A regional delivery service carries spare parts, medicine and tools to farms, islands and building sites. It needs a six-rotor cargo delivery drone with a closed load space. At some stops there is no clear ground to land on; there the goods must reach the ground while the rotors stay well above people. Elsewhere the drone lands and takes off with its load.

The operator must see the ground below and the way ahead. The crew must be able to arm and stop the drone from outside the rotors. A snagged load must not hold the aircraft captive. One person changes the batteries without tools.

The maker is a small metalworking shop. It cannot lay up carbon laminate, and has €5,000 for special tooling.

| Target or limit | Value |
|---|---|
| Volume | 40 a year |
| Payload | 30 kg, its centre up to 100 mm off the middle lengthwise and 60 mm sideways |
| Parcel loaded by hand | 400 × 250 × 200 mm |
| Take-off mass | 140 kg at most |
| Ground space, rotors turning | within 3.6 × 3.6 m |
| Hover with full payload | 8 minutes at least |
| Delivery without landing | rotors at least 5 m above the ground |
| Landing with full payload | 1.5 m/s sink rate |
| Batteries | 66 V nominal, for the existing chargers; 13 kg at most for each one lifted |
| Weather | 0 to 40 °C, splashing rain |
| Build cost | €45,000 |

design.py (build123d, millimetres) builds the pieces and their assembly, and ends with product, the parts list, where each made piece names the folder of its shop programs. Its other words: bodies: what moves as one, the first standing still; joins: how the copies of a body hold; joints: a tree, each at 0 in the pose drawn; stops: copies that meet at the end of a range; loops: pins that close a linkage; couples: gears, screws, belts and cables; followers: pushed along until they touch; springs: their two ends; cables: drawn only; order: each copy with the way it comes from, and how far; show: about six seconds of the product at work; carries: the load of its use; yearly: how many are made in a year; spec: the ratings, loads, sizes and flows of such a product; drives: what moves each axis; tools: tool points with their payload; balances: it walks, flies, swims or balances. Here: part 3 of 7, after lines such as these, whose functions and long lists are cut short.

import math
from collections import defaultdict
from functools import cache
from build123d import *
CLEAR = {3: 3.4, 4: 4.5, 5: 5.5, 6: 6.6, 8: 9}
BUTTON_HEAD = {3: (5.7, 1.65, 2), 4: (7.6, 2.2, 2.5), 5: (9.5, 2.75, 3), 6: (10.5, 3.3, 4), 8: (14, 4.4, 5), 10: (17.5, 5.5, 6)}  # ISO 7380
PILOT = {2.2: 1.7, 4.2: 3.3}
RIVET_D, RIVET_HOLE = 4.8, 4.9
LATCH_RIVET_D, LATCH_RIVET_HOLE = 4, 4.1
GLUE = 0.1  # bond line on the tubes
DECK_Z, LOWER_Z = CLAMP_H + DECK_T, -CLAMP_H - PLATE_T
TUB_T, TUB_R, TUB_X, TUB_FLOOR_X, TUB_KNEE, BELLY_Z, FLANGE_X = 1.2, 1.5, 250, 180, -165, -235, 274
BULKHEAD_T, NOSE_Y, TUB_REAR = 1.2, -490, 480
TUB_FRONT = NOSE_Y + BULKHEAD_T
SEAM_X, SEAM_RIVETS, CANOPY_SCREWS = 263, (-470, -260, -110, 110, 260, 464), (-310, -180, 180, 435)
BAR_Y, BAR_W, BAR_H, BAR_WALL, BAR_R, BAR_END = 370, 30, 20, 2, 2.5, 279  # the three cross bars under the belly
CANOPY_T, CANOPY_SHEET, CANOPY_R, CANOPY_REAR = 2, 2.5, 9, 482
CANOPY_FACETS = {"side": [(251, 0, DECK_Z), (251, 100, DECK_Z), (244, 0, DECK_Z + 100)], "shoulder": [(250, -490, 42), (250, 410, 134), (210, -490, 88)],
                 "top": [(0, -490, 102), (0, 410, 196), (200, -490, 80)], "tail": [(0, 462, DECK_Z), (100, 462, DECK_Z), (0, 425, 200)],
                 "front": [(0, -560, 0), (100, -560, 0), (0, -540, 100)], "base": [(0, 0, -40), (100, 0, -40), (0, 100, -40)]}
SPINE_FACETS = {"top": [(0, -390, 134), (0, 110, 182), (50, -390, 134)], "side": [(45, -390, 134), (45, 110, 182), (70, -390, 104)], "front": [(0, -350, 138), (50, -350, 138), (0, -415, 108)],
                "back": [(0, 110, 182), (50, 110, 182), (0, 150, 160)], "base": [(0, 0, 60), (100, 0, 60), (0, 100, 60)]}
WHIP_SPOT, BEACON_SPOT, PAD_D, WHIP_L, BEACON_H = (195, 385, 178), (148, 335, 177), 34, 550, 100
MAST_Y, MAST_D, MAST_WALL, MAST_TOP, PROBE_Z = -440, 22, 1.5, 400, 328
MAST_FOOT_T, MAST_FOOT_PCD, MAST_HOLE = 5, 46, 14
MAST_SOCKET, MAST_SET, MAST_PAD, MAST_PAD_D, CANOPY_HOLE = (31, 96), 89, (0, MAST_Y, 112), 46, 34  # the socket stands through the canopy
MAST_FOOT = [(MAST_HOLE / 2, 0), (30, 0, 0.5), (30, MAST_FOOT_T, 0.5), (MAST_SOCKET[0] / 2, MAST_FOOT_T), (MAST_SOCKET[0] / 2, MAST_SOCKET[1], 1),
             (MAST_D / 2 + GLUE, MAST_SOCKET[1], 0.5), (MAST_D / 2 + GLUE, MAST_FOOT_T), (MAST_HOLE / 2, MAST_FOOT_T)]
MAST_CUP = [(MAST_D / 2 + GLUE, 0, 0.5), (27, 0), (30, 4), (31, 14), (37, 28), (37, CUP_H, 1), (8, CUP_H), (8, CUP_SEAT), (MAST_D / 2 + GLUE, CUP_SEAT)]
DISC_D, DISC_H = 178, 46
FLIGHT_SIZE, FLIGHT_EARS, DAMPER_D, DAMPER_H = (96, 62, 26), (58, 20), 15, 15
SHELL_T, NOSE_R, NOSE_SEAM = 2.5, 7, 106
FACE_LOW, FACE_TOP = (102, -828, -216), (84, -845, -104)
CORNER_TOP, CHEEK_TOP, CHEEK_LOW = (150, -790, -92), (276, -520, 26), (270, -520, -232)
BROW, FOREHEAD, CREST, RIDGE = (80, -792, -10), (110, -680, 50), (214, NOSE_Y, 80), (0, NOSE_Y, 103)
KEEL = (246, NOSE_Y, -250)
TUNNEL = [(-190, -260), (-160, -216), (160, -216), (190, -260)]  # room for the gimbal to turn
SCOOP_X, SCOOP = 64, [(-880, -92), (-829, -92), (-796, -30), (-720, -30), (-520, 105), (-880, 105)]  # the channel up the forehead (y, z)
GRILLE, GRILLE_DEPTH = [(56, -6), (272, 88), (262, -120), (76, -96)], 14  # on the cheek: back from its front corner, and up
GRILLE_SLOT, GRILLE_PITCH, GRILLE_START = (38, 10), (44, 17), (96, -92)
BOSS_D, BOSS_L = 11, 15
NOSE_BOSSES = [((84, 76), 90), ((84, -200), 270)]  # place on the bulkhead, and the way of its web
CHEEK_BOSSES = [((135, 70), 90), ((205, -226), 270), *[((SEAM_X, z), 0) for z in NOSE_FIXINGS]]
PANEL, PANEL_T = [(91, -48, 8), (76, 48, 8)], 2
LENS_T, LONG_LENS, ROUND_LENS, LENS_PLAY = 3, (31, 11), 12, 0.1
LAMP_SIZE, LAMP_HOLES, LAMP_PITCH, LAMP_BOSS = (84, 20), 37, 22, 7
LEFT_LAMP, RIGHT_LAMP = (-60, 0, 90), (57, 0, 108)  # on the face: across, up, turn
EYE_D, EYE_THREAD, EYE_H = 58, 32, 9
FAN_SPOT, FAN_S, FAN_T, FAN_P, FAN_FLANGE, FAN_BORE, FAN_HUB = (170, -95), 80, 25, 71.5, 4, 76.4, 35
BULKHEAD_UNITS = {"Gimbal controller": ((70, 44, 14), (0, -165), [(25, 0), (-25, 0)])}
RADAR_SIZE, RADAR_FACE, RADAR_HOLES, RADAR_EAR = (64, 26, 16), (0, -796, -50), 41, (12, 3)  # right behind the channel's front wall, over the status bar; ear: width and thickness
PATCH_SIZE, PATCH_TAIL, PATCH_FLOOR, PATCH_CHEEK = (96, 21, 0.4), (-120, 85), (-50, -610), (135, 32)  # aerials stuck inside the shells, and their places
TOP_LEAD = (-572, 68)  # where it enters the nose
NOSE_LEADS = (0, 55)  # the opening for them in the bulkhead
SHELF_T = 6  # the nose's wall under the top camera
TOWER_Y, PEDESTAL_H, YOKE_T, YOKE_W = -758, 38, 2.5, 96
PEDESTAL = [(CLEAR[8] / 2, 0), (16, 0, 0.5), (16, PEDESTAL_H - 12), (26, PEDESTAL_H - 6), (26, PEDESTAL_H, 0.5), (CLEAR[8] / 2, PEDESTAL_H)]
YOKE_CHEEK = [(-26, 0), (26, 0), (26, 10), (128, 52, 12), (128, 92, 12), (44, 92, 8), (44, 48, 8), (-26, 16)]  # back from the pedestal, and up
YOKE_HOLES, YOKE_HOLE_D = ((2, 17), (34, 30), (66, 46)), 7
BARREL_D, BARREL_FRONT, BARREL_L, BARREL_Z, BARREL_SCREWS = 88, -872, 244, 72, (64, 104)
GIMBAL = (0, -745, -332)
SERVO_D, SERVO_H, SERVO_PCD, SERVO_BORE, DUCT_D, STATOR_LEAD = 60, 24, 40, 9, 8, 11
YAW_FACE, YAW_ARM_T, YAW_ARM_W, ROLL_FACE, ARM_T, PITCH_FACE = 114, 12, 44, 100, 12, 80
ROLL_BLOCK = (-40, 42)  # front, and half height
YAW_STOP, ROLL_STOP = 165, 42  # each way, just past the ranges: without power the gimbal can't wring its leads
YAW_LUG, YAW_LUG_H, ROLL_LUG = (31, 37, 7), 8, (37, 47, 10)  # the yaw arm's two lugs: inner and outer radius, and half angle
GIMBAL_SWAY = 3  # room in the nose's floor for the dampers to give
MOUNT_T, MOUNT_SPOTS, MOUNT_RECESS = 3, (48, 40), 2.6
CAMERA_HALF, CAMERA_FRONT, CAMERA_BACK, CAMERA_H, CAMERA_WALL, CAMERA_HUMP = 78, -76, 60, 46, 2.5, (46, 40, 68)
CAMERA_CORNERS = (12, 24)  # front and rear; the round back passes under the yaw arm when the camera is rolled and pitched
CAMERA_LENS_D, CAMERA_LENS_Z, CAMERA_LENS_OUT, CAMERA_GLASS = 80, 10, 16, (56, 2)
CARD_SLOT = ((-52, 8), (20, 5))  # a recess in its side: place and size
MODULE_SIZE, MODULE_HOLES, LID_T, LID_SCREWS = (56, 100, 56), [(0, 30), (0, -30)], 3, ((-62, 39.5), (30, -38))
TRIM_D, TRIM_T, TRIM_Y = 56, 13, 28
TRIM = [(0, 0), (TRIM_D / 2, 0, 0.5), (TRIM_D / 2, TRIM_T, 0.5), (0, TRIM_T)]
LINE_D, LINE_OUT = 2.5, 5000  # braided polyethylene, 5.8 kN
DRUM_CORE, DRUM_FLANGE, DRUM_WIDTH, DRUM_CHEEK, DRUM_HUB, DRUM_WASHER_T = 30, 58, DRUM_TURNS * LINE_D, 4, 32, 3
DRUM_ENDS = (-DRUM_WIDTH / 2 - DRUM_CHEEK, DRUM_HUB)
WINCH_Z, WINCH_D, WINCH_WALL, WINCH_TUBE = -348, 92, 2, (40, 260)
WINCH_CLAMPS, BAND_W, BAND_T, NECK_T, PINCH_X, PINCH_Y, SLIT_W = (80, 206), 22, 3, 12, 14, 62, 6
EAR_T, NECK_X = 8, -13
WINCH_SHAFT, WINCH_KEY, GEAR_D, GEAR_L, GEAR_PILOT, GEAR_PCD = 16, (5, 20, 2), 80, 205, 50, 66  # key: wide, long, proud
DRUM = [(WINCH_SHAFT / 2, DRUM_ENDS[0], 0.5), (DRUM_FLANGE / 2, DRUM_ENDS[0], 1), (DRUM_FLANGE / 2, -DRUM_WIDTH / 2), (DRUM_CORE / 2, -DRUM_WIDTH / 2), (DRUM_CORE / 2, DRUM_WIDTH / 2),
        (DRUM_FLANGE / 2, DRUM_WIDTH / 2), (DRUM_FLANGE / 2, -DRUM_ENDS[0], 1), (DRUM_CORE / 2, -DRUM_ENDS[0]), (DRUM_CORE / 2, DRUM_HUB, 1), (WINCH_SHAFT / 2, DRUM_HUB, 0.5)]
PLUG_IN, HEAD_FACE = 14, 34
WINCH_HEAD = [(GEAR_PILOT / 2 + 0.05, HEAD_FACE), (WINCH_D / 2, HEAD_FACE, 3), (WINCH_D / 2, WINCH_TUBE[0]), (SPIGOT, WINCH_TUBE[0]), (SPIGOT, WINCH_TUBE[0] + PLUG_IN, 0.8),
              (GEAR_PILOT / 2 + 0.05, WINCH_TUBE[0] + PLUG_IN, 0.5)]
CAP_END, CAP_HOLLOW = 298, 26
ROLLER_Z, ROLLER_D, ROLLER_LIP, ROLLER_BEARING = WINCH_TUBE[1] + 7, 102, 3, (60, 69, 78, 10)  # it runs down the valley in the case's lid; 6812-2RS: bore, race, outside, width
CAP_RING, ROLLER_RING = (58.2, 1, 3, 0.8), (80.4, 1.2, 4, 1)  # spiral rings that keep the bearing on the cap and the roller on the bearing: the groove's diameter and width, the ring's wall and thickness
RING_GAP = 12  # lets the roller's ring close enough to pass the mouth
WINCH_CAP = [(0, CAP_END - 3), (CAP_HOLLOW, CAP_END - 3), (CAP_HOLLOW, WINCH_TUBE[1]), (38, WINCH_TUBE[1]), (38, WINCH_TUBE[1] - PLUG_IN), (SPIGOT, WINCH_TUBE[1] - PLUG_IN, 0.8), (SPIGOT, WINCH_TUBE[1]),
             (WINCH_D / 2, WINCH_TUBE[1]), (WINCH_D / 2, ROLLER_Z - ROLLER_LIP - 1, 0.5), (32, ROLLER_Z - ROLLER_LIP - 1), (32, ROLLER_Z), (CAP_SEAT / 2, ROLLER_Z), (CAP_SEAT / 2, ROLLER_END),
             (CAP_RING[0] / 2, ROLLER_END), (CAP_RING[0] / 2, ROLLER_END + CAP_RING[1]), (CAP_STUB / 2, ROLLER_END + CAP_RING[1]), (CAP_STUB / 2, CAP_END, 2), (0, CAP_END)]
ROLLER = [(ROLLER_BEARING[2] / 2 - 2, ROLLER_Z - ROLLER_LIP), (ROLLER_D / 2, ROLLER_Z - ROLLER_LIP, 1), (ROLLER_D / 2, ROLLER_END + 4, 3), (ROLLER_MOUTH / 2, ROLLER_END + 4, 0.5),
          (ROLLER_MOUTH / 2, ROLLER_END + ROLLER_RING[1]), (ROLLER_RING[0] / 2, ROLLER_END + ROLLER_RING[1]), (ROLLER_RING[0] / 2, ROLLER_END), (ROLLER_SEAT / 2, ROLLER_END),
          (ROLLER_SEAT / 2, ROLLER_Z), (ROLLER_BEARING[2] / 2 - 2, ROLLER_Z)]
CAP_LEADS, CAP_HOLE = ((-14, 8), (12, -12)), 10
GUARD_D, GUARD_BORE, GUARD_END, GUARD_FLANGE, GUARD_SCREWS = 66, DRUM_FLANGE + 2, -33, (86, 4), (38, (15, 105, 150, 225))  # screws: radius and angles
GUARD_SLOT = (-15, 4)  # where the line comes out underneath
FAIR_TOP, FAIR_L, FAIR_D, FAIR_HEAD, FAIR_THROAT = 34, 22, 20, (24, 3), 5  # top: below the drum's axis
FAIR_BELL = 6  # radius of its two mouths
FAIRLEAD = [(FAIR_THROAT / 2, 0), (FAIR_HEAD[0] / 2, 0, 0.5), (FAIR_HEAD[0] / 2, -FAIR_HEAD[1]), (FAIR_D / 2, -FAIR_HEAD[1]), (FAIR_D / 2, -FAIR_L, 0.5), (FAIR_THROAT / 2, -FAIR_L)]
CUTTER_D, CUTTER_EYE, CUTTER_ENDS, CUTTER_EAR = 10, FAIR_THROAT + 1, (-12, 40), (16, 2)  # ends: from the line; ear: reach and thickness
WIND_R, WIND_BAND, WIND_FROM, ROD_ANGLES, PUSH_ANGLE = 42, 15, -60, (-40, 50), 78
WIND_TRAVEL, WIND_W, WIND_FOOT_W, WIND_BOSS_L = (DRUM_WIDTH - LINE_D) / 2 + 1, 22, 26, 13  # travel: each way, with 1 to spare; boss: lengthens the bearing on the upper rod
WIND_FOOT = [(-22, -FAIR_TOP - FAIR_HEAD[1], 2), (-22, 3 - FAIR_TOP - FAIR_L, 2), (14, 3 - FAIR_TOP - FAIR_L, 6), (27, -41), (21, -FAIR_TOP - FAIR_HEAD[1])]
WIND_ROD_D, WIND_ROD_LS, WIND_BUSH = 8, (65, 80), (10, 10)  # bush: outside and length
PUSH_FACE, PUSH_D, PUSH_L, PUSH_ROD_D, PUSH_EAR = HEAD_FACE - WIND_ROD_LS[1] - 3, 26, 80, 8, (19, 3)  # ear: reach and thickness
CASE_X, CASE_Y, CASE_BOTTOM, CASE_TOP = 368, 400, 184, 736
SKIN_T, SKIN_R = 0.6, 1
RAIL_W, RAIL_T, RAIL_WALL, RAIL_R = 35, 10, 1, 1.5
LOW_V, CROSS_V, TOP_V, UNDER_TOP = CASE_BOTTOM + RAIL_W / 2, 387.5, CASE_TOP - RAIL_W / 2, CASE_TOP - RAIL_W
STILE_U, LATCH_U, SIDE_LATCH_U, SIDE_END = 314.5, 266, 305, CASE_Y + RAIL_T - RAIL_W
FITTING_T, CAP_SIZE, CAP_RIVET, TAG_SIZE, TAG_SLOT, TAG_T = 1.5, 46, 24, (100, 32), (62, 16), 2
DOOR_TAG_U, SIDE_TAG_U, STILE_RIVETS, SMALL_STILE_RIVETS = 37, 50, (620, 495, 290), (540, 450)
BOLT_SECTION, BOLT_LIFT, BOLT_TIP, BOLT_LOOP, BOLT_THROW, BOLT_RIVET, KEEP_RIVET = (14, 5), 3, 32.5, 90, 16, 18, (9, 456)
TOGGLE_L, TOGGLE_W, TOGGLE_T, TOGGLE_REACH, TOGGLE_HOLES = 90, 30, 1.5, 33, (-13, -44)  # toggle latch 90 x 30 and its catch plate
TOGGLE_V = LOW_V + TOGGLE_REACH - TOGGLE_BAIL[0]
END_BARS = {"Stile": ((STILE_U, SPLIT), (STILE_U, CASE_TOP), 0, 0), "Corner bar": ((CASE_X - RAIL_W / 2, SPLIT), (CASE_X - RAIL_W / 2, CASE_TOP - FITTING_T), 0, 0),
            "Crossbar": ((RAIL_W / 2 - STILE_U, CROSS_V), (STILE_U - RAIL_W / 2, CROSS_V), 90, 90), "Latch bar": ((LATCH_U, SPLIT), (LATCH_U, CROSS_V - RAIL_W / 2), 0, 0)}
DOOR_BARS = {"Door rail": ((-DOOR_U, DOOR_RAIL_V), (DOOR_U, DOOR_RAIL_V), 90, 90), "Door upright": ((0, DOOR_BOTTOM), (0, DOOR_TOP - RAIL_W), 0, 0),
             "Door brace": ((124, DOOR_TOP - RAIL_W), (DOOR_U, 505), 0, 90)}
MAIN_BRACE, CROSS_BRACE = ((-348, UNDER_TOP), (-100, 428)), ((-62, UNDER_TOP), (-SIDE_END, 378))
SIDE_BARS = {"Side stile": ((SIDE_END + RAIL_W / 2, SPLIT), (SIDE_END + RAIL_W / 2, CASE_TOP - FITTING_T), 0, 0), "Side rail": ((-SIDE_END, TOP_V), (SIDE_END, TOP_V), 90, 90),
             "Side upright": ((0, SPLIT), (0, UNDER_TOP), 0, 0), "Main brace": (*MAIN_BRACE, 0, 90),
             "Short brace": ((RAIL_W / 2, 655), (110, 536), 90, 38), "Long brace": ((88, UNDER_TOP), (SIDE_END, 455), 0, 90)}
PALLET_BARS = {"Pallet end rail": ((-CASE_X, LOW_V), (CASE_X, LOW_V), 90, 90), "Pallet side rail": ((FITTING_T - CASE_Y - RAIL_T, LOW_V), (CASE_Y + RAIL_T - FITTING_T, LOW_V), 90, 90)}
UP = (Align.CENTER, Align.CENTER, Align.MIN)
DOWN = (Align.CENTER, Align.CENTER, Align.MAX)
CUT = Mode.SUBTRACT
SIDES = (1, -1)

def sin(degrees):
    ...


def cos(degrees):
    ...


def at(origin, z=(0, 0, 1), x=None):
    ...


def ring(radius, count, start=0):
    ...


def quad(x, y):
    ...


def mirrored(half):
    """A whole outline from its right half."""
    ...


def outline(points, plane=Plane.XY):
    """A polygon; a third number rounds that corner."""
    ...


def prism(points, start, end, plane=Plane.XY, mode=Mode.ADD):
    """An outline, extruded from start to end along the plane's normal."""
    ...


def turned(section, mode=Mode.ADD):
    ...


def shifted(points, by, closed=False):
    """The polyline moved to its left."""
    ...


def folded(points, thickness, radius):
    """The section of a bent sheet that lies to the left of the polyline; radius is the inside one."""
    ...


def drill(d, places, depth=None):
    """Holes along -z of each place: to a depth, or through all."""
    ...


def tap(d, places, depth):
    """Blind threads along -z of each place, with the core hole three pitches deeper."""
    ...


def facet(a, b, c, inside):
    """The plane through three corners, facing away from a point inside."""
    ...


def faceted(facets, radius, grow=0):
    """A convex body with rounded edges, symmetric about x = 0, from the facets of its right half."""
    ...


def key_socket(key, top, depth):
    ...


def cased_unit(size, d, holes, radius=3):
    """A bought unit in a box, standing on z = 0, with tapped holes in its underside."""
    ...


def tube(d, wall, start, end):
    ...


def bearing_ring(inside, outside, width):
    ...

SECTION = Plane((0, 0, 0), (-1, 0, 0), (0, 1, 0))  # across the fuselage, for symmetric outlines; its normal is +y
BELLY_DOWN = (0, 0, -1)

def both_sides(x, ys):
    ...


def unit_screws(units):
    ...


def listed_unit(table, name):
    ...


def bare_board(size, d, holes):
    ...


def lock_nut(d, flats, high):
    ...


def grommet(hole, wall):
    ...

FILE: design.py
def canopy_form(grow):
    """The canopy's outside, or with grow = -CANOPY_T the tool that it is drawn over."""
    with BuildPart() as form:
        add(faceted([facet(*f, (0, 0, 60)) for f in CANOPY_FACETS.values()], CANOPY_R, grow))
        add(faceted([facet(*f, (0, -100, 120)) for f in SPINE_FACETS.values()], 6, grow))
        for pad, d in ((WHIP_SPOT, PAD_D), (BEACON_SPOT, PAD_D), (MAST_PAD, MAST_PAD_D)):  # level pads for the aerials
            with Locations((*pad[:2], pad[2] + grow)):
                Cone(d / 2 + 14 + grow * 0.5, d / 2 + grow * 0.5, 22, align=DOWN)
        with Locations((0, 0, DECK_Z + CANOPY_T + grow)):
            Box(2 * FLANGE_X + 60, 1200, 100, align=DOWN)
    return form.part


def make_canopy():
    with BuildPart() as canopy:
        add(canopy_form(0))
        add(canopy_form(-CANOPY_T), mode=CUT)
        prism(mirrored([(FLANGE_X, TUB_FRONT + 0.5), (FLANGE_X, CANOPY_REAR)]), DECK_Z, 300, mode=Mode.INTERSECT)
        drill(11, both_sides(SEAM_X, SEAM_RIVETS))  # clear of the rivet heads
        drill(CLEAR[4], both_sides(SEAM_X, CANOPY_SCREWS))
        drill(CANOPY_HOLE, [MAST_PAD])
        drill(12.5, [WHIP_SPOT, BEACON_SPOT])
    return canopy.part


def make_whip_aerial():
    with BuildPart() as whip:
        turned([(0, -12), (6, -12, 0.6), (6, 0), (13, 0), (13, 20), (10, 170), (3.5, 175), (3.5, 255), (1.5, 260), (1.5, WHIP_L), (0, WHIP_L)])
    return whip.part


def make_beacon_stem():
    with BuildPart() as stem:
        turned([(0, -12), (6, -12, 0.6), (6, 0), (12, 0), (12, 5), (8.5, 8), (8.5, BEACON_H - 42), (0, BEACON_H - 42)])
    return stem.part


def make_beacon_lens():
    with BuildPart() as lens:
        turned([(0, BEACON_H - 42), (14, BEACON_H - 42, 2), (11, BEACON_H, 4), (0, BEACON_H)])
    return lens.part


def make_mast():
    with BuildPart() as mast:
        tube(MAST_D, MAST_WALL, DECK_Z + MAST_FOOT_T, MAST_TOP)
        drill(4.1, [at((MAST_D / 2, 0, PROBE_Z), (1, 0, 0))], 4)
    return mast.part


def mast_screws():
    return [Rot(0, 0, a) * at((MAST_D / 2 + 5, 0, MAST_SET), (1, 0, 0)) for a in (225, 315)]


def make_mast_screw():
    with BuildPart() as screw:
        turned([(0, -5), (2, -5, 0.45), (2, 0), (0, 0)])
        key_socket(2, 0, 2)
    return screw.part


def make_mast_foot():
    """Two set screws above the canopy free the mast, so that the canopy lifts off."""
    with BuildPart() as foot:
        turned(MAST_FOOT)
        drill(4, ring(MAST_FOOT_PCD / 2, 3, 90))
        drill(4, mast_screws(), 6)
    return foot.part


def make_mast_cup():
    with BuildPart() as cup:
        turned(MAST_CUP)
    return cup.part


def make_disc_antenna():
    rim = DISC_D / 2
    with BuildPart() as disc:
        with BuildSketch(Plane.XZ):
            with BuildLine():
                Polyline((0, DISC_H), (0, -14), (8, -14), (8, 0), (40, 0), (46, 6), (rim - 8, 14))
                ThreePointArc((rim - 8, 14), (rim, 23), (rim - 8, 32))
                TangentArc((0, DISC_H), (rim - 8, 32), tangent=(1, 0))
            make_face()
        revolve(axis=Axis.Z)
    return disc.part


def make_air_probe():
    with BuildPart() as probe:
        turned([(0, -3), (2, -3), (2, 24), (4, 26), (4, 34, 1.5), (0, 34)])
    return probe.part


# ================================================================ nose, cheeks and what they carry
def other_side(p):
    return (-p[0], *p[1:])


def nose_facets():
    corners = {"face": (FACE_LOW, FACE_TOP, other_side(FACE_TOP)), "corner": (FACE_LOW, FACE_TOP, CORNER_TOP), "cheek": (CORNER_TOP, CHEEK_TOP, CHEEK_LOW),
               "flank": (CHEEK_TOP, CHEEK_LOW, (CHEEK_TOP[0], 0, CHEEK_TOP[2])), "chin": ((152, -776, -196), CHEEK_LOW, KEEL), "floor": (FACE_LOW, other_side(FACE_LOW), KEEL),
               "brow": (FACE_TOP, other_side(FACE_TOP), BROW), "temple": (FACE_TOP, CORNER_TOP, BROW), "forehead": (BROW, other_side(BROW), FOREHEAD),
               "shoulder": (CORNER_TOP, CHEEK_TOP, (140, -700, 14)), "upper shoulder": (CHEEK_TOP, CREST, (CHEEK_TOP[0], NOSE_Y, CHEEK_TOP[2] + 3)),
               "crown": (FOREHEAD, CREST, RIDGE), "back": ((0, -440, 0), (100, -440, 0), (0, -440, 100))}
    return {name: facet(*c, (0, -560, -80)) for name, c in corners.items()}


def face_frame():
    """On the nose's face: x across, y up."""
    return at((0, (FACE_LOW[1] + FACE_TOP[1]) / 2, (FACE_LOW[2] + FACE_TOP[2]) / 2), nose_facets()["face"].z_dir, (1, 0, 0))


def lamp_frames():
    (y0, z0), (y1, z1) = SCOOP[1:3]
    bar = at((0, y0 + 0.36 * (y1 - y0), z0 + 0.36 * (z1 - z0)), (0, z0 - z1, y1 - y0), (1, 0, 0))
    return [*[face_frame() * Pos(u, v, 0) * Rot(0, 0, turn) for u, v, turn in (LEFT_LAMP, RIGHT_LAMP)], bar]


def lamp_windows(long, play):
    """Sketches the windows of one lamp board: two long ones, or three round."""
    if long:
        with GridLocations(LONG_LENS[0] + 2, 0, 2, 1):
            SlotOverall(LONG_LENS[0] + 2 * play, LONG_LENS[1] + 2 * play)
    else:
        with GridLocations(LAMP_PITCH, 0, 3, 1):
            Circle(ROUND_LENS / 2 + play)


def cheek_plane():
    normal = nose_facets()["cheek"].z_dir
    return Plane(CORNER_TOP, Vector(0, 0, 1).cross(normal), normal)


def grille_recess(grow):
    with BuildPart() as recess:
        for inset, depth in ((-2, -2), (GRILLE_DEPTH * 0.8, GRILLE_DEPTH + grow)):
            points = shifted(GRILLE, grow * 1.2 - inset, True)
            add(outline([(*p, 8) for p in points], cheek_plane().offset(-depth)))
        loft(ruled=True)
    return recess.part


@cache
def nose_form(inset):
    """The outside of nose and cheeks together, or the room that lies inset within it."""
    with BuildPart() as form:
        add(faceted(list(nose_facets().values()), NOSE_R, -inset))
        prism(shifted(TUNNEL, inset), -900, -400, SECTION, CUT)
        prism(shifted(SCOOP, -inset), -SCOOP_X - inset, SCOOP_X + inset, Plane.YZ, CUT)
        add(grille_recess(inset), mode=CUT)
    return form.part


def bulkhead_bosses(bosses):
    for (x, z), turn in bosses:
        with Locations(at((x, NOSE_Y, z), (0, -1, 0), (cos(turn), 0, sin(turn)))):
            Cylinder(BOSS_D / 2, BOSS_L, align=UP)
            Box(26, 4, BOSS_L, align=(Align.MIN, Align.CENTER, Align.MIN))

def nose_piece(x0, x1, seams, bosses):
    """The shell between two seams, with a flange along each seam and bosses for the bulkhead."""
    with BuildPart() as stiffeners:
        for x in seams:
            with Locations((x, -650, -80)):
                Box(2 * SHELL_T, 500, 400)
        add(faceted(list(nose_facets().values()), NOSE_R + 4, -9), mode=CUT)
        bulkhead_bosses(bosses)
    with BuildPart() as room:
        add(nose_form(SHELL_T))
        add(stiffeners.part, mode=CUT)
    with BuildPart() as piece:
        add(nose_form(0))
        add(room.part, mode=CUT)
        prism([(x0, -900), (x1, -900), (x1, NOSE_Y), (x0, NOSE_Y)], -300, 200, mode=Mode.INTERSECT)
        drill(PILOT[4.2], [at((x, NOSE_Y, z), (0, 1, 0)) for (x, z), _ in bosses], BOSS_L - 1.5)
    return piece.part


def nose_bosses():
    return [((s * x, z), turn) for (x, z), turn in NOSE_BOSSES for s in SIDES]


def mount_height():
    """The gimbal plate's underside, over the gimbal's centre."""
    return YAW_FACE + SERVO_H


def radar_frame():
    return at(RADAR_FACE, (0, -1, 0), (1, 0, 0))


def radar_seats():
    """Where the radar's ears meet their bosses; z looks back."""
    return [radar_frame() * Pos(s * RADAR_HOLES, 0, RADAR_EAR[1] - RADAR_SIZE[2]) * FLIP for s in SIDES]


def patch_frames():
    """On the inside of the canopy's tail, the nose's floor and the right cheek's shoulder; z looks inward, and x runs along the aerial."""
    tail = facet(*CANOPY_FACETS["tail"], (0, 0, 60))
    tail = at(tail.origin, -tail.z_dir, tail.z_dir.cross(Vector(-1, 0, 0))) * Pos(PATCH_TAIL[1], PATCH_TAIL[0], CANOPY_T)
    cheek = at(CORNER_TOP, -nose_facets()["shoulder"].z_dir, Vector(CHEEK_TOP) - Vector(CORNER_TOP)) * Pos(PATCH_CHEEK[0], -PATCH_CHEEK[1], SHELL_T)
    return {"tail": tail, "floor": Pos(*PATCH_FLOOR, TUNNEL[1][1] + SHELL_T) * Rot(0, 0, 90), "cheek": cheek}


def make_nose():
    gimbal, floor, shelf = Pos(*GIMBAL), TUNNEL[1][1], SCOOP[2][1]
    with BuildPart() as radar_bosses:
        with Locations(*radar_seats()):
            Cylinder(BOSS_D / 2 - 0.5, 2 * RADAR_SIZE[2], align=DOWN)
        split(bisect_by=Plane(lamp_frames()[2]).offset(-1), keep=Keep.BOTTOM)
        drill(PILOT[4.2], radar_seats(), BOSS_L - 3)
    with BuildPart() as nose:
        add(nose_piece(-NOSE_SEAM, NOSE_SEAM, (-NOSE_SEAM, NOSE_SEAM), nose_bosses()))
        add(radar_bosses.part)
        with Locations(*[(x, GIMBAL[1] + y, floor + 1) for x, y in quad(*MOUNT_SPOTS)]):  # seats of the gimbal's dampers
            Cylinder(11, GIMBAL[2] + mount_height() - DAMPER_H - floor - 1, align=UP)
        for d, depth in ((CLEAR[4], 10), (8.6, MOUNT_RECESS)):
            drill(d, [at((x, GIMBAL[1] + y, floor), BELLY_DOWN) for x, y in quad(*MOUNT_SPOTS)], depth)
        drill(SERVO_D + 2 * GIMBAL_SWAY, [gimbal * Pos(0, 0, YAW_FACE + 12)], 20)
        with BuildSketch(Plane(gimbal).offset(YAW_FACE)):  # the way of the yaw arm's lug; a tooth in front stops it
            Circle(YAW_LUG[1] + GIMBAL_SWAY)
            Polygon(*sector(SERVO_D / 2, SERVO_D, 180 - YAW_STOP - YAW_LUG[2], 270), align=None, mode=CUT)
        extrude(amount=YAW_LUG_H, mode=CUT)
        drill(EYE_THREAD + 0.6, [face_frame()], 6)
        for k, frame in enumerate(lamp_frames()):
            ends = [frame * Pos(s * LAMP_HOLES, 0, -SHELL_T - LAMP_BOSS) * FLIP for s in SIDES]
            with Locations(*ends):
                Cylinder(3, LAMP_BOSS + 1, align=DOWN)
            drill(PILOT[2.2], ends, LAMP_BOSS - 0.5)
            with BuildSketch(Plane(frame)):
                lamp_windows(k != 1, LENS_PLAY if k == 2 else -1)
            extrude(amount=-SHELL_T, mode=CUT)
        with Locations((0, TOWER_Y, shelf - 1)):
            Box(2 * SCOOP_X + SHELL_T, 70, SHELF_T - 1, align=DOWN)
        drill(CLEAR[8], [(0, TOWER_Y, shelf)], SHELF_T)
        drill(6, [at((0, TOP_LEAD[0] - 20, TOP_LEAD[1]), (0, -1, 0))], 40)  # the top camera's lead
    return nose.part


@cache
def make_right_cheek():
    (wide, high), (du, dv) = GRILLE_SLOT, GRILLE_PITCH
    with BuildSketch() as grille:
        with Locations(*[(GRILLE_START[0] + du * i, GRILLE_START[1] + dv * j + 8 * (j > 3)) for i in range(4) for j in range(10)]):
            Rectangle(wide, high)
        add(outline(shifted(GRILLE, -GRILLE_DEPTH, True)), mode=Mode.INTERSECT)
    with BuildPart() as cheek:
        add(nose_piece(NOSE_SEAM, 300, (NOSE_SEAM,), CHEEK_BOSSES))
        floor = cheek_plane().offset(-GRILLE_DEPTH + 1)
        extrude([floor * f for f in grille.faces() if f.area > 40], SHELL_T + 2, dir=-floor.z_dir, mode=CUT)
    return cheek.part


def make_left_cheek():
    with BuildPart() as cheek:
        add(mirror(make_right_cheek(), Plane.YZ, mode=Mode.PRIVATE))
    return cheek.part


def make_sensor_panel():
    with BuildPart() as panel:
        prism(mirrored(PANEL), 0, PANEL_T)
        drill(EYE_THREAD + 0.6, [(0, 0)])
        for (u, v, turn), long in ((LEFT_LAMP, True), (RIGHT_LAMP, False)):
            with BuildSketch(Plane(Pos(u, v, 0) * Rot(0, 0, turn))):
                lamp_windows(long, LENS_PLAY)
            extrude(amount=PANEL_T, mode=CUT)
    return panel.part


def make_long_lens():
    with BuildPart() as lens:
        with BuildSketch():
            SlotOverall(*LONG_LENS)
        extrude(amount=LENS_T)
    return lens.part


def make_round_lens():
    with BuildPart() as lens:
        Cylinder(ROUND_LENS / 2, LENS_T, align=UP)
    return lens.part


def make_lamp_board():
    return bare_board(LAMP_SIZE, 2.2, [(s * LAMP_HOLES, 0) for s in SIDES])


def make_nose_camera():
    with BuildPart() as camera:
        turned([(0, -40), (15.5, -40), (15.5, -16), (EYE_THREAD / 2, -16), (EYE_THREAD / 2, 0), (EYE_D / 2, 0), (EYE_D / 2, EYE_H, 2), (EYE_D / 2 - 7, EYE_H), (EYE_D / 2 - 9, 4), (14, 4), (14, 7), (11, 7), (11, 2), (0, 2)])
    return camera.part


def glass(d, thick, crown):
    with BuildPart() as lens:
        with BuildSketch(Plane.XZ):
            with BuildLine():
                Polyline((0, thick + crown), (0, 0), (d / 2, 0), (d / 2, thick))
                TangentArc((0, thick + crown), (d / 2, thick), tangent=(1, 0))
            make_face()
        revolve(axis=Axis.Z)
    return lens.part


def make_nose_camera_lens():
    return glass(22, 3, 3)


def make_nose_camera_nut():
    return lock_nut(EYE_THREAD, 36, 4)


def fan_screws():
    return [(s * FAN_SPOT[0] + u, FAN_SPOT[1] + v) for s in SIDES for u, v in quad(FAN_P / 2, FAN_P / 2)]


def bulkhead_screws():
    return [p for p, _ in nose_bosses()] + [(s * x, z) for (x, z), _ in CHEEK_BOSSES for s in SIDES]


def make_bulkhead():
    with BuildPart() as plate:
        prism(mirrored([(170, BELLY_Z, 6), (186, -247, 6), (244, -247, 6), (269, -228, 6), (275, 27, 6), (213, 78, 6), (0, 101)]), 0, BULKHEAD_T)
        drill(FAN_BORE, [(s * FAN_SPOT[0], FAN_SPOT[1]) for s in SIDES])
        drill(CLEAR[4], [*bulkhead_screws(), *fan_screws(), *unit_screws(BULKHEAD_UNITS)])
        with BuildSketch():
            with Locations(NOSE_LEADS):
                SlotOverall(110, 30)
        extrude(amount=BULKHEAD_T, mode=CUT)
    return plate.part


def make_radar():
    """It looks along +z from z = 0. The wall before it is two half waves thick at 77 GHz, and its paint has no metal in it."""
    (wide, high, deep), (ear, thick) = RADAR_SIZE, RADAR_EAR
    with BuildPart() as radar:
        prism([(*p, 3) for p in quad(wide / 2, high / 2)], -deep, 0)
        with BuildSketch(Plane.XY.offset(-deep)):
            SlotCenterToCenter(2 * RADAR_HOLES, ear)
        extrude(amount=thick)
        drill(CLEAR[4], [(s * RADAR_HOLES, 0) for s in SIDES])
    return radar.part


def make_patch_aerial():
    with BuildPart() as aerial:
        prism([(*p, 2) for p in quad(PATCH_SIZE[0] / 2, PATCH_SIZE[1] / 2)], 0, PATCH_SIZE[2])
    return aerial.part


def make_gimbal_controller():
    return listed_unit(BULKHEAD_UNITS, "Gimbal controller")


def make_fan_frame():
    with BuildPart() as frame:
        with BuildSketch(Plane.XY, Plane.XY.offset(FAN_T - FAN_FLANGE)):
            RectangleRounded(FAN_S, FAN_S, 3.5)
        extrude(amount=FAN_FLANGE)
        Cylinder(FAN_S / 2 - 0.2, FAN_T, align=UP)
        Hole(FAN_BORE / 2)
        Cylinder(FAN_HUB / 2, 3, align=UP)
        with PolarLocations(0, 2, 0, 180):
            Box(FAN_BORE + 2, 4.2, 3, align=UP)  # struts
        drill(CLEAR[4], quad(FAN_P / 2, FAN_P / 2))
    return frame.part


def make_fan_rotor():
    middle = FAN_T / 2 + 1.5
    with BuildPart() as rotor:
        with Locations((0, 0, 3)):
            Cylinder(FAN_HUB / 2, FAN_T - 3.5, align=UP)
        with Locations(*[Rot(0, 0, 360 * k / 7) * Pos(26, 0, middle) * Rot(48, 0, 0) for k in range(7)]):
            Box(20.5, 20, 1.2)
    return rotor.part


def make_pedestal():
    with BuildPart() as pedestal:
        turned(PEDESTAL)
    return pedestal.part


def make_camera_yoke():
    half = YOKE_W / 2
    with BuildPart() as yoke:
        prism(folded([(-half, 100), (-half, 0), (half, 0), (half, 100)], YOKE_T, YOKE_T), -30, 130, SECTION)
        prism(YOKE_CHEEK, -half, half, Plane.YZ, Mode.INTERSECT)
        drill(CLEAR[8], [(0, 0)])
        drill(CLEAR[5], [at((0, y, BARREL_Z), (1, 0, 0)) for y in BARREL_SCREWS])
        drill(YOKE_HOLE_D, [at((0, y, z), (1, 0, 0)) for y, z in YOKE_HOLES])
    return yoke.part


def barrel_threads():
    """In the barrel's own frame, whose z looks forward from its front rim."""
    return [(s * (YOKE_W / 2 - YOKE_T), BARREL_FRONT - TOWER_Y - y) for s in SIDES for y in BARREL_SCREWS]


def make_top_camera():
    rim = BARREL_D / 2
    with BuildPart() as barrel:
        turned([(0, -BARREL_L), (rim - 8, -BARREL_L), (rim - 3, 10 - BARREL_L), (rim - 3, -32), (rim, -29), (rim, 0, 2.5), (rim - 9, 0), (rim - 11, -12), (0, -12)])
        with Locations((0, 0, sum(z for _, z in barrel_threads()) / 4)):
            Box(YOKE_W - 2 * YOKE_T, 26, 58)  # mounting pads
        drill(5, [at((x, 0, z), (x, 0, 0)) for x, z in barrel_threads()], 10)
        drill(7, [at((s * (rim - 3), 0, -48), (s, 0, 0)) for s in SIDES], 2)  # the lens hood's sunk screws
        with Locations(Rot(0, 0, 30) * Pos(rim - 3, 0, -118)):
            Box(3, 3, 26, mode=CUT)  # breather slot
    return barrel.part


def make_top_camera_lens():
    return glass(BARREL_D - 22, 3, 7)


# ================================================================ gimbal
def servo_holes(start=30):
    return ring(SERVO_PCD / 2, 3, start)


def make_servo_stator():
    """Its back lies on z = 0; the rotor's face is at SERVO_H."""
    with BuildPart() as stator:
        turned([(7.55, 0), (SERVO_D / 2, 0, 0.5), (SERVO_D / 2, 10), (7.55, 10)])
        drill(3, [at((x, y, 0), BELLY_DOWN) for x, y in servo_holes()], 7)
    return stator.part


def make_servo_rotor():
    with BuildPart() as rotor:
        turned([(SERVO_BORE / 2, 0.5), (7.5, 0.5), (7.5, 10.1), (SERVO_D / 2, 10.1, 0.4), (SERVO_D / 2, SERVO_H, 0.5), (SERVO_BORE / 2, SERVO_H)])
        drill(3, [(x, y, SERVO_H) for x, y in servo_holes()], 7)
    return rotor.part


def servo_frames():
    """The backs of the yaw, roll and pitch motors; z points to the rotor. Their screws keep clear of the ducts."""
    return at((0, 0, YAW_FACE + SERVO_H), (0, 0, -1), (-1, 0, 0)), at((0, ROLL_FACE + SERVO_H, 0), (0, -1, 0), (cos(15), 0, sin(15))), at((PITCH_FACE + SERVO_H, 0, 0), (-1, 0, 0), (0, 0, 1))


def servo_seats(frame, rotor, depth):
    """The places of three screws whose heads lie depth off the rotor's face or the stator's back."""
    return [frame * (Pos(x, y, SERVO_H + depth) if rotor else Pos(x, y, -depth) * FLIP) for x, y in servo_holes()]


def counterbores(seats):
    drill(CLEAR[3], seats, 4)
    drill(6.4, [seat * Pos(0, 0, 14) for seat in seats], 14)


def duct_corners():
    """The lead's way inside the yaw arm and the roll arm."""
    top, back, side = YAW_FACE - YAW_ARM_T / 2, ROLL_FACE + SERVO_H + ARM_T / 2 + 0.5, PITCH_FACE + SERVO_H + ARM_T / 2 + 0.5
    across = ROLL_FACE - ARM_T / 2 - 0.5
    return ([(0, 0, top + 12), (0, 0, top), (0, back, top), (0, back, 0), (0, back - 12, 0)], [(0, across + 12, 0), (0, across, 0), (side, across, 0), (side, 0, 0), (side - 12, 0, 0)])


def duct(corners):
    with BuildLine() as path:
        FilletPolyline(*corners, radius=8)
    with BuildSketch(Plane(corners[0], z_dir=Vector(corners[1]) - Vector(corners[0]))) as bore:
        Circle(DUCT_D / 2)
    sweep(bore.sketch, path.line, mode=CUT)
    before, last, end = map(Vector, corners[-3:])
    with Locations(at(last, end - last, before - last)):
        Box(STATOR_LEAD + 9, DUCT_D + 0.6, ARM_T / 2 + 0.5, align=(Align.MIN, Align.CENTER, Align.MIN), mode=CUT)  # the motor's own lead leaves here


def sector(inner, outer, half, middle=90):
    """A stop's outline; its flanks point at the axis."""
    return [(r * cos(middle + s * half), r * sin(middle + s * half)) for r, s in ((inner, -1), (outer, -1), (outer, 1), (inner, 1))]


def make_gimbal_plate():
    with BuildPart() as plate:
        prism([(*p, 10) for p in quad(MOUNT_SPOTS[0] + 10, MOUNT_SPOTS[1] + 10)], 0, MOUNT_T)
        drill(CLEAR[4], quad(*MOUNT_SPOTS))
        drill(CLEAR[3], servo_holes())
        drill(2 * STATOR_LEAD + 7, [(0, 0)])
    return plate.part


def make_gimbal_damper():
    with BuildPart() as damper:
        Cylinder(DAMPER_D / 2, DAMPER_H, align=UP)
        drill(4, [FLIP, (0, 0, DAMPER_H)], 4)
    return damper.part


def make_yaw_arm():
    yaw, roll, _ = servo_frames()
    back, under = ROLL_FACE + SERVO_H, YAW_FACE - YAW_ARM_T
    with BuildPart() as arm:
        prism([(0, YAW_FACE), (back + ARM_T, YAW_FACE, 14), (back + ARM_T, 0), (back, 0), (back, under, 8), (0, under)], -YAW_ARM_W / 2, YAW_ARM_W / 2, Plane.YZ)
        with Locations((0, 0, under)):
            Cylinder(SERVO_D / 2, YAW_ARM_T, align=UP)
        with Locations(roll):
            Cylinder(SERVO_D / 2 + 2, ARM_T, align=DOWN)
        prism(sector(*YAW_LUG), YAW_FACE, YAW_FACE + YAW_LUG_H)  # meets the tooth in the nose's floor
        prism(sector(*ROLL_LUG), -back, ARM_T / 2 - ROLL_FACE, Plane.XZ)  # reaches over the roll motor, between the roll arm's horns
        counterbores([*servo_seats(yaw, True, 4), *servo_seats(roll, False, 4)])
        duct(duct_corners()[0])
    return arm.part


def make_roll_arm():
    _, roll, pitch = servo_frames()
    inner, outer, (front, half) = PITCH_FACE + 2, PITCH_FACE + SERVO_H + ARM_T, ROLL_BLOCK
    rim = [(front, -half), (ROLL_FACE, -half), (ROLL_FACE, half - 2), (front, half - 2)]
    with BuildPart() as arm:
        prism([(*p, 8) for p in rim], inner, outer, Plane.YZ)
        chamfer(arm.edges().group_by(Axis.X)[-1], 3)
        prism([(*p, 8 - SHELL_T) for p in shifted(rim, SHELL_T, True)], inner, outer - 3, Plane.YZ, CUT)  # hollow, to keep the roll axis near balance
        with Locations(((outer - 3) / 2, ROLL_FACE - ARM_T / 2, 0)):
            Box(outer - 3, ARM_T, YAW_ARM_W)
        with Locations((outer - 1, 0, 0)):
            Box(ARM_T - 1, ROLL_FACE - 3, 2 * DUCT_D, align=(Align.MAX, Align.MIN, Align.CENTER))  # rib round the duct
        with Locations(roll * Pos(0, 0, SERVO_H)):
            Cylinder(SERVO_D / 2, ARM_T, align=UP)
        for side in SIDES:  # horns: the roll's stops
            prism(sector(SERVO_D / 2 - 2, *ROLL_LUG[1:], 90 + side * (ROLL_STOP + 2 * ROLL_LUG[2])), -ROLL_FACE, ARM_T - ROLL_FACE, Plane.XZ)
        with Locations(pitch):
            Cylinder(27, ARM_T + 3, align=DOWN)  # the round boss outside
            Cylinder(SERVO_D / 2, ARM_T - 1, align=DOWN)
        counterbores([*servo_seats(roll, True, 4), *servo_seats(pitch, False, 4)])
        duct(duct_corners()[1])
    return arm.part


def camera_outline(inset):
    front, rear = [radius - inset for radius in CAMERA_CORNERS]
    return [(CAMERA_FRONT + inset, inset - CAMERA_H, front), (CAMERA_BACK - inset, inset - CAMERA_H, rear), (CAMERA_BACK - inset, CAMERA_H - inset, rear), (CAMERA_FRONT + inset, CAMERA_H - inset, front)]


def camera_window():
    return at((0, CAMERA_FRONT - CAMERA_LENS_OUT, CAMERA_LENS_Z), (0, -1, 0))


def make_camera_shell():
    pitch, left, (hump_x, hump_y, hump_top) = servo_frames()[2], LID_T - CAMERA_HALF, CAMERA_HUMP
    seat = CAMERA_LENS_Z - MODULE_SIZE[2] / 2
    with BuildPart() as shell:
        prism(camera_outline(0), left, CAMERA_HALF, Plane.YZ)
        chamfer(shell.edges().group_by(Axis.X)[-1], 7)
        prism([(*p, 8) for p in quad(hump_x, hump_y)], 0, hump_top)
        chamfer(shell.edges().group_by(Axis.Z)[-1], 3)
        with Locations(camera_window()):
            Cylinder(CAMERA_LENS_D / 2 - 5, CAMERA_LENS_OUT, align=DOWN)
        with Locations(camera_window() * Pos(0, 0, -9)):
            Cylinder(CAMERA_LENS_D / 2 + 2, 24, align=DOWN)
        prism(camera_outline(CAMERA_WALL), left, CAMERA_HALF - 6, Plane.YZ, CUT)
        prism([(*p, 6) for p in quad(hump_x - CAMERA_WALL, hump_y - CAMERA_WALL)], 0, hump_top - CAMERA_WALL - 1, mode=CUT)
        with Locations(pitch * Pos(0, 0, SERVO_H)):
            Cylinder(SERVO_D / 2 - 3, 3, align=UP)  # bears on the rotor
        with Locations(at((0, -hump_y, hump_top - 13), (0, -1, 0))):
            Cylinder(9, 5, align=UP)  # rangefinder's eye
        with Locations(*[at((left, y, z), (1, 0, 0)) for y, z in LID_SCREWS]):
            Cylinder(6, BOSS_L, align=UP)
        with Locations(*[(x, y, seat) for x, y in MODULE_HOLES]):
            Cylinder(8, seat + CAMERA_H - 1, align=DOWN)  # the module stands on these
        drill(CLEAR[4], [(x, y, seat) for x, y in MODULE_HOLES], CAMERA_H)
        drill(8.5, [(x, y, seat - 4) for x, y in MODULE_HOLES], CAMERA_H)
        drill(PILOT[4.2], [at((left, y, z), (-1, 0, 0)) for y, z in LID_SCREWS], BOSS_L - 2)
        drill(CAMERA_GLASS[0] - 8, [camera_window()], CAMERA_LENS_OUT + 10)
        drill(CAMERA_GLASS[0] + 0.6, [camera_window()], 6)
        drill(CLEAR[3], servo_seats(pitch, True, 8), 8)
        drill(SERVO_BORE, [pitch * Pos(0, 0, SERVO_H + 8)], 8)
        with BuildSketch(Plane.YZ.offset(CAMERA_HALF)), Locations(CARD_SLOT[0]):
            SlotOverall(*CARD_SLOT[1])
        extrude(amount=-3, mode=CUT)
    return shell.part


def make_camera_lid():
    with BuildPart() as lid:
        prism(camera_outline(0), -CAMERA_HALF, LID_T - CAMERA_HALF, Plane.YZ)
        chamfer(lid.edges().group_by(Axis.X)[0], 2)
        drill(CLEAR[4], [at((0, y, z), (1, 0, 0)) for y, z in LID_SCREWS])
        drill(CLEAR[5], [at((0, TRIM_Y, 0), (1, 0, 0))])
    return lid.part


def make_trim_weight():
    """Balances the lens about the pitch axis, and most of the pitch motor about the roll axis."""
    with BuildPart() as weight:
        turned(TRIM)
        drill(5, [(0, 0)])
    return weight.part


def make_camera_module():
    with BuildPart() as module:
        add(cased_unit(MODULE_SIZE, 4, MODULE_HOLES))
        with Locations(at((0, -MODULE_SIZE[1] / 2, MODULE_SIZE[2] / 2), (0, -1, 0))):
            Cylinder(23, 21, align=UP)
    return module.part


def make_camera_glass():
    return glass(*CAMERA_GLASS, 3)


# ================================================================ winch
def tube_screws():
    """Radial screws that hold the head and the cap in the tube."""
    return [[Rot(0, 0, a) * at((WINCH_D / 2, 0, z), (1, 0, 0)) for a in (45, 165, 285)] for z in (WINCH_TUBE[0] + PLUG_IN / 2, WINCH_TUBE[1] - PLUG_IN / 2)]


def guard_screws():
    radius, angles = GUARD_SCREWS
    return [(radius * cos(a), radius * sin(a)) for a in angles]


def make_winch_tube():
    with BuildPart() as housing:
        tube(WINCH_D, WINCH_WALL, *WINCH_TUBE)
        drill(CLEAR[4], sum(tube_screws(), []), 4)
    return housing.part


def make_winch_head():
    with BuildPart() as head:
        turned(WINCH_HEAD)
        drill(CLEAR[5], ring(GEAR_PCD / 2, 4))
        drill(9.5, [at((x, y, HEAD_FACE), BELLY_DOWN) for x, y in ring(GEAR_PCD / 2, 4)], 6)
        tap(4, tube_screws()[0], 9)
        tap(4, [at((x, y, HEAD_FACE), BELLY_DOWN) for x, y in guard_screws()], 7.5)
    return head.part


def make_winch_cap():
    with BuildPart() as cap:
        turned(WINCH_CAP)
        drill(4, tube_screws()[1], 10)
        drill(CAP_HOLE, [(x, y, CAP_END) for x, y in CAP_LEADS], 4)
        drill(4, [(0, 0, CAP_END)], 4)  # a screw shuts the hole through which the brake is let off by hand
    return cap.part


def make_cap_grommet():
    return grommet(CAP_HOLE, 3)


def neck_top():
    return BELLY_Z - BAR_H - WINCH_Z


def make_winch_clamp():
    """A slit band; its neck ends in a saddle round the cross bar."""
    outer, side, seat, slit = WINCH_D / 2 + BAND_T, -BAR_W / 2, neck_top(), 2
    far, top, inside = side + BAR_W, seat + BAR_H - 1, slit - SLIT_W / 2
    with BuildPart() as clamp:
        with BuildSketch() as profile:
            Circle(outer)
            add(outline([(NECK_X, 0), (PINCH_X, 0), (PINCH_X, PINCH_Y + 10, 2), (inside - 3, PINCH_Y + 10, 2.8), (inside - 3, seat - 11, 4), (far + EAR_T, seat - 11, 4),
                         (far + EAR_T, top, 2), (far + 0.2, top, 2), (far + 0.2, seat, 2.6), (side, seat, 2.6), (side, top, 2), (side - NECK_T, top, 2), (side - NECK_T, seat - 8, 5), (NECK_X, PINCH_Y + 8, 5)]))
            fillet([v for v in profile.vertices() if abs(math.hypot(v.X, v.Y) - outer) < 0.01 and v.Y > 10], 5)
            Circle(WINCH_D / 2, mode=CUT)
            with Locations((slit, 0)):
                Rectangle(SLIT_W, PINCH_Y + 11, align=(Align.CENTER, Align.MIN), mode=CUT)
        extrude(amount=BAND_W / 2, both=True)
        drill(6, [at((side - NECK_T, seat + BAR_H / 2, 0), (-1, 0, 0))], NECK_T)
        drill(CLEAR[6], [at((far + EAR_T, seat + BAR_H / 2, 0), (1, 0, 0))], EAR_T)
        drill(CLEAR[5], [pinch_seat()], PINCH_X - slit)
        drill(5, [pinch_seat()], PINCH_X - NECK_X)
    return clamp.part


def pinch_seat():
    return at((PINCH_X, PINCH_Y, 0), (1, 0, 0))


def make_winch_drum():
    with BuildPart() as drum:
        turned(DRUM)
        with Locations((0, 0, DRUM_ENDS[0])):
            Box(WINCH_SHAFT / 2 + WINCH_KEY[2] + 0.3, WINCH_KEY[0], DRUM_ENDS[1] - DRUM_ENDS[0], align=(Align.MIN, Align.CENTER, Align.MIN), mode=CUT)  # keyway, DIN 6885
        drill(4, [at((0, DRUM_CORE / 2 + LINE_D, DRUM_ENDS[0]), BELLY_DOWN)], DRUM_CHEEK)  # the line's end is knotted behind this; nearly four turns never leave the core
    return drum.part


def make_gearmotor_case():
    face = WINCH_TUBE[0] + PLUG_IN
    with BuildPart() as case:
        turned([(12.55, face - 4), (GEAR_PILOT / 2, face - 4, 0.5), (GEAR_PILOT / 2, face), (GEAR_D / 2, face), (GEAR_D / 2, face + 75), (35, face + 75), (35, face + 165),
                (28, face + 165), (28, face + GEAR_L), (0, face + GEAR_L), (0, face + 20), (12.55, face + 20)])
        drill(5, [at((x, y, face), BELLY_DOWN) for x, y in ring(GEAR_PCD / 2, 4)], 12)
    return case.part


def make_gearmotor_shaft():
    end = DRUM_ENDS[0] + 0.5
    with BuildPart() as shaft:
        turned([(0, end), (WINCH_SHAFT / 2 - 0.01, end, 0.6), (WINCH_SHAFT / 2 - 0.01, DRUM_ENDS[1]), (12.5, DRUM_ENDS[1]), (12.5, WINCH_TUBE[0] + PLUG_IN + 19.9), (0, WINCH_TUBE[0] + PLUG_IN + 19.9)])
        with Locations((0, 0, 8)):
            Box(WINCH_SHAFT / 2 + WINCH_KEY[2], WINCH_KEY[0] - 0.02, 2 * WINCH_KEY[1], align=(Align.MIN, Align.CENTER, Align.CENTER))  # its key
        drill(6, [at((0, 0, end), BELLY_DOWN)], 16)
    return shaft.part


FAIR_FRAME = at((0, -FAIR_TOP, 0), (0, 1, 0), (0, 0, -1))  # z up the line, x toward the cutter
CUTTER_AXIS = FAIR_FRAME * at((0, 0, -FAIR_L / 2), (1, 0, 0), (0, 1, 0))  # y up the line, x toward its screw
PUSH_AXIS = Rot(0, 0, PUSH_ANGLE) * Pos(WIND_R, 0, PUSH_FACE)


def on_wind(angle, radius=WIND_R):
    return radius * cos(angle), radius * sin(angle)


def push_screws(z=0):
    return [PUSH_AXIS * Pos(s * PUSH_EAR[0], 0, z) * FLIP for s in SIDES]


def bush_places():
    lower, upper = [on_wind(angle) for angle in ROD_ANGLES]
    return [Pos(*lower, -WIND_BUSH[1] / 2), Pos(*upper, WIND_W / 2 - WIND_BUSH[1]), Pos(*upper, -WIND_W / 2 - WIND_BOSS_L)]


def link(start, end, wide):
    """Sketches a bar with round ends."""
    SlotCenterPoint([(a + b) / 2 for a, b in zip(start, end)], end, wide)


def make_drum_guard():
    """It lies closer to the drum's cheeks than the line is thick, so that slack turns cannot jump off. Its lugs carry the level wind's rods, which the winch's head shuts in, and stop the carriage."""
    (flange, thick), stop = GUARD_FLANGE, WIND_W / 2 + WIND_TRAVEL
    rods, (inner, outer) = [on_wind(angle) for angle in ROD_ANGLES], [on_wind(PUSH_ANGLE, WIND_R + s * PUSH_EAR[0]) for s in (-1, 1)]
    with BuildPart() as guard:
        turned([(0, GUARD_END), (GUARD_D / 2, GUARD_END, 2), (GUARD_D / 2, HEAD_FACE - thick), (flange / 2, HEAD_FACE - thick, 1), (flange / 2, HEAD_FACE), (0, HEAD_FACE)])
        for rod, start, end in ((rods[0], GUARD_END, -stop), *[(rod, stop, HEAD_FACE) for rod in rods]):
            with BuildSketch(Plane.XY.offset(start)):
                link((0, 0), rod, WIND_BAND)
            extrude(amount=end - start)
        with BuildSketch(Plane.XY.offset(PUSH_FACE)) as seat:  # of the actuator, and of the upper rod's far end
            link(inner, outer, PUSH_D - 6)
            link(inner, rods[1], WIND_BAND)
        extrude(amount=-stop - WIND_BOSS_L - PUSH_FACE)
        with BuildSketch(Plane.XY.offset(PUSH_FACE)):
            add(seat.sketch_local)
            Circle(GUARD_D / 2 - 0.5, mode=Mode.INTERSECT)
        extrude(amount=GUARD_END + 3 - PUSH_FACE)
        drill(GUARD_BORE, [(0, 0, HEAD_FACE)], HEAD_FACE - GUARD_END - 3)
        prism([(GUARD_SLOT[0], 0), (GUARD_SLOT[0], -GUARD_D), (GUARD_SLOT[1], -GUARD_D), (GUARD_SLOT[1], 0)], -DRUM_WIDTH / 2, DRUM_WIDTH / 2, mode=CUT)
        for rod, long in zip(rods, WIND_ROD_LS):
            drill(WIND_ROD_D + 0.2, [(*rod, HEAD_FACE)], long + 0.3)
        drill(PUSH_ROD_D + 1, [PUSH_AXIS * FLIP], -PUSH_FACE)
        drill(PILOT[4.2], push_screws(), 12)
        drill(CLEAR[4], [(x, y, HEAD_FACE) for x, y in guard_screws()], thick)
        drill(BUTTON_HEAD[4][0] + 1.4, [(*on_wind(PUSH_ANGLE), HEAD_FACE)], thick)  # for the screw of the actuator's rod
    return guard.part


def make_wind_carriage():
    """It carries the fairlead along the drum, one line's width a turn, so that the line always comes on square."""
    with BuildPart() as carriage:
        with BuildSketch():
            with BuildLine(mode=Mode.PRIVATE):
                band = CenterArc((0, 0), WIND_R, WIND_FROM, PUSH_ANGLE - WIND_FROM)
            SlotArc(band, WIND_BAND)
            add(outline(WIND_FOOT))
            with Locations(guard_screws()[0]):
                Circle(BUTTON_HEAD[4][0] / 2 + 0.6, mode=CUT)  # one of the guard's screws passes here
        extrude(amount=WIND_W / 2, both=True)
        prism([*WIND_FOOT[:2], (WIND_FOOT_W / 2, WIND_FOOT[1][1]), (WIND_FOOT_W / 2, WIND_FOOT[0][1])], -WIND_FOOT_W / 2, WIND_FOOT_W / 2)
        with Locations(bush_places()[2]):
            Cylinder(WIND_BAND / 2 - 0.1, WIND_BOSS_L, align=UP)
        drill(WIND_BUSH[0] + 2 * GLUE, [on_wind(angle) for angle in ROD_ANGLES])
        drill(CLEAR[4], [on_wind(PUSH_ANGLE)])
        drill(FAIR_D + 0.3, [FAIR_FRAME], FAIR_L)
        drill(CUTTER_D + 0.3, [CUTTER_AXIS])
        drill(PILOT[4.2], [CUTTER_AXIS * Pos(CUTTER_EAR[0], 0, WIND_FOOT_W / 2)], 13)
    return carriage.part


def make_wind_rod(long):
    with BuildPart() as rod:
        turned([(0, 0), (WIND_ROD_D / 2, 0, 0.8), (WIND_ROD_D / 2, long, 0.8), (0, long)])
    return rod.part


def make_wind_bush():
    with BuildPart() as bush:
        tube(WIND_BUSH[0], (WIND_BUSH[0] - WIND_ROD_D) / 2 - 0.03, 0, WIND_BUSH[1])
    return bush.part


def make_actuator_case():
    reach, thick = PUSH_EAR
    with BuildPart() as case:
        turned([(0, -PUSH_L), (PUSH_D / 2, -PUSH_L, 1.5), (PUSH_D / 2, 0), (0, 0)])
        with BuildSketch():
            SlotCenterToCenter(2 * reach, 12)
        extrude(amount=-thick)
        drill(CLEAR[4], [(s * reach, 0) for s in SIDES])
        drill(PUSH_ROD_D + 0.06, [(0, 0, 0)], PUSH_L - 12)
    return case.part


def make_actuator_rod():
    end = -WIND_W / 2 - PUSH_FACE
    with BuildPart() as rod:
        turned([(0, 13 + WIND_TRAVEL - PUSH_L), (PUSH_ROD_D / 2, 13 + WIND_TRAVEL - PUSH_L), (PUSH_ROD_D / 2, end, 0.5), (0, end)])
        drill(4, [(0, 0, end)], 10)
    return rod.part

def make_fairlead():
    """Both mouths are bells, so the line may leave in any direction. The throat is narrower than the cutter's eye, and keeps the line off it."""
    with BuildPart() as fairlead:
        turned(FAIRLEAD)
        fillet([e for e in fairlead.edges().filter_by(GeomType.CIRCLE) if abs(e.radius - FAIR_THROAT / 2) < 1e-6], FAIR_BELL)
        drill(CUTTER_D + 0.1, [at((0, 0, -FAIR_L / 2), (1, 0, 0))])
    return fairlead.part


def make_line_cutter():
    """The line is threaded through its eye. The chisel is wider than that eye, and cuts the whole line on the anvil in the nose, wherever it lies. Its ear keeps the eye upright."""
    (nose, end), (reach, thick) = CUTTER_ENDS, CUTTER_EAR
    with BuildPart() as cutter:
        turned([(0, nose), (CUTTER_D / 2, nose, 0.8), (CUTTER_D / 2, end, 1), (0, end)])
        with BuildSketch(Plane.XY.offset(WIND_FOOT_W / 2)):
            link((0, 0), (reach, 0), CUTTER_D + 2)
        extrude(amount=thick)
        drill(CLEAR[4], [(reach, 0)])
        drill(CUTTER_EYE, [at((0, 0, 0), (0, 1, 0))])
    return cutter.part


def slit_ring(outside, wall, thick):
    with BuildPart() as part:
        tube(outside, wall, 0, thick)
        Box(outside, RING_GAP, thick, align=(Align.MIN, Align.CENTER, Align.MIN), mode=CUT)
    return part.part


def make_cap_ring():
    groove, _, wall, thick = CAP_RING
    return slit_ring(groove + 2 * wall, wall, thick)


def make_roller_ring():
    groove, _, wall, thick = ROLLER_RING
    return slit_ring(groove, wall, thick)


def make_roller_bearing_inner():
    bore, race, _, wide = ROLLER_BEARING
    return bearing_ring(bore, race, wide)


def make_roller_bearing_outer():
    _, race, outside, wide = ROLLER_BEARING
    return bearing_ring(race + 0.2, outside, wide)


def make_guide_roller():
    with BuildPart() as roller:
        turned(ROLLER)
    return roller.part


def make_drum_washer():
    with BuildPart() as washer:
        Cylinder(12, DRUM_WASHER_T, align=UP)
        drill(CLEAR[6], [(0, 0)])
    return washer.part


# ================================================================ case
END_WALL, SIDE_WALL = at((0, -CASE_Y, 0), (0, -1, 0), (1, 0, 0)), at((CASE_X, 0, 0), (1, 0, 0), (0, 1, 0))
HALF_TURNS = (Rot(0, 0, 0), Rot(0, 0, 180))
BEND = SKIN_T + SKIN_R


def heading(start, end):
    return math.degrees(math.atan2(end[1] - start[1], end[0] - start[0]))


def between(start, end, share):
    return tuple(a + (b - a) * share for a, b in zip(start, end))


def crossing(edge):
    """Where the cross brace meets one edge of the main brace."""
    turn = heading(*MAIN_BRACE)
    offs = [(v - MAIN_BRACE[0][1]) * cos(turn) - (u - MAIN_BRACE[0][0]) * sin(turn) for u, v in CROSS_BRACE]
    return between(*CROSS_BRACE, (offs[0] - edge * RAIL_W / 2) / (offs[0] - offs[1]))


SIDE_BARS["Upper brace"] = (CROSS_BRACE[0], crossing(1), 0, heading(*MAIN_BRACE))
SIDE_BARS["Lower brace"] = (crossing(-1), CROSS_BRACE[1], heading(*MAIN_BRACE), 90)
BARS = {**END_BARS, **DOOR_BARS, **SIDE_BARS, **PALLET_BARS}


def along(bar, *shares):
    return [between(*BARS[bar][:2], share) for share in shares]


def both_ways(points):
    return list(dict.fromkeys((s * u + 0, *rest) for u, *rest in points for s in SIDES))


# Rivets on a wall: u, v, the thickness of the fitting under the head, and the rivet's diameter.
def plain(points, over=0, d=RIVET_D):
    return [(u, v, over, d) for u, v in points]


def toggle_rivets(u):
    return plain([(u, TOGGLE_V - x) for x in TOGGLE_HOLES], TOGGLE_T, LATCH_RIVET_D)


def end_rivets():
    return both_ways([*plain([*[(STILE_U, v) for v in (700, *STILE_RIVETS)], (195, CROSS_V), (LATCH_U, 340)]), *toggle_rivets(LATCH_U),
                      *plain([(STILE_U, CROSS_V), (CASE_X + RAIL_T - CAP_RIVET, CASE_TOP - CAP_RIVET)], FITTING_T)])


def bolt_rivets(over=2):
    return both_ways(plain([(LATCH_U + s * BOLT_RIVET, CROSS_V) for s in SIDES], over, LATCH_RIVET_D))
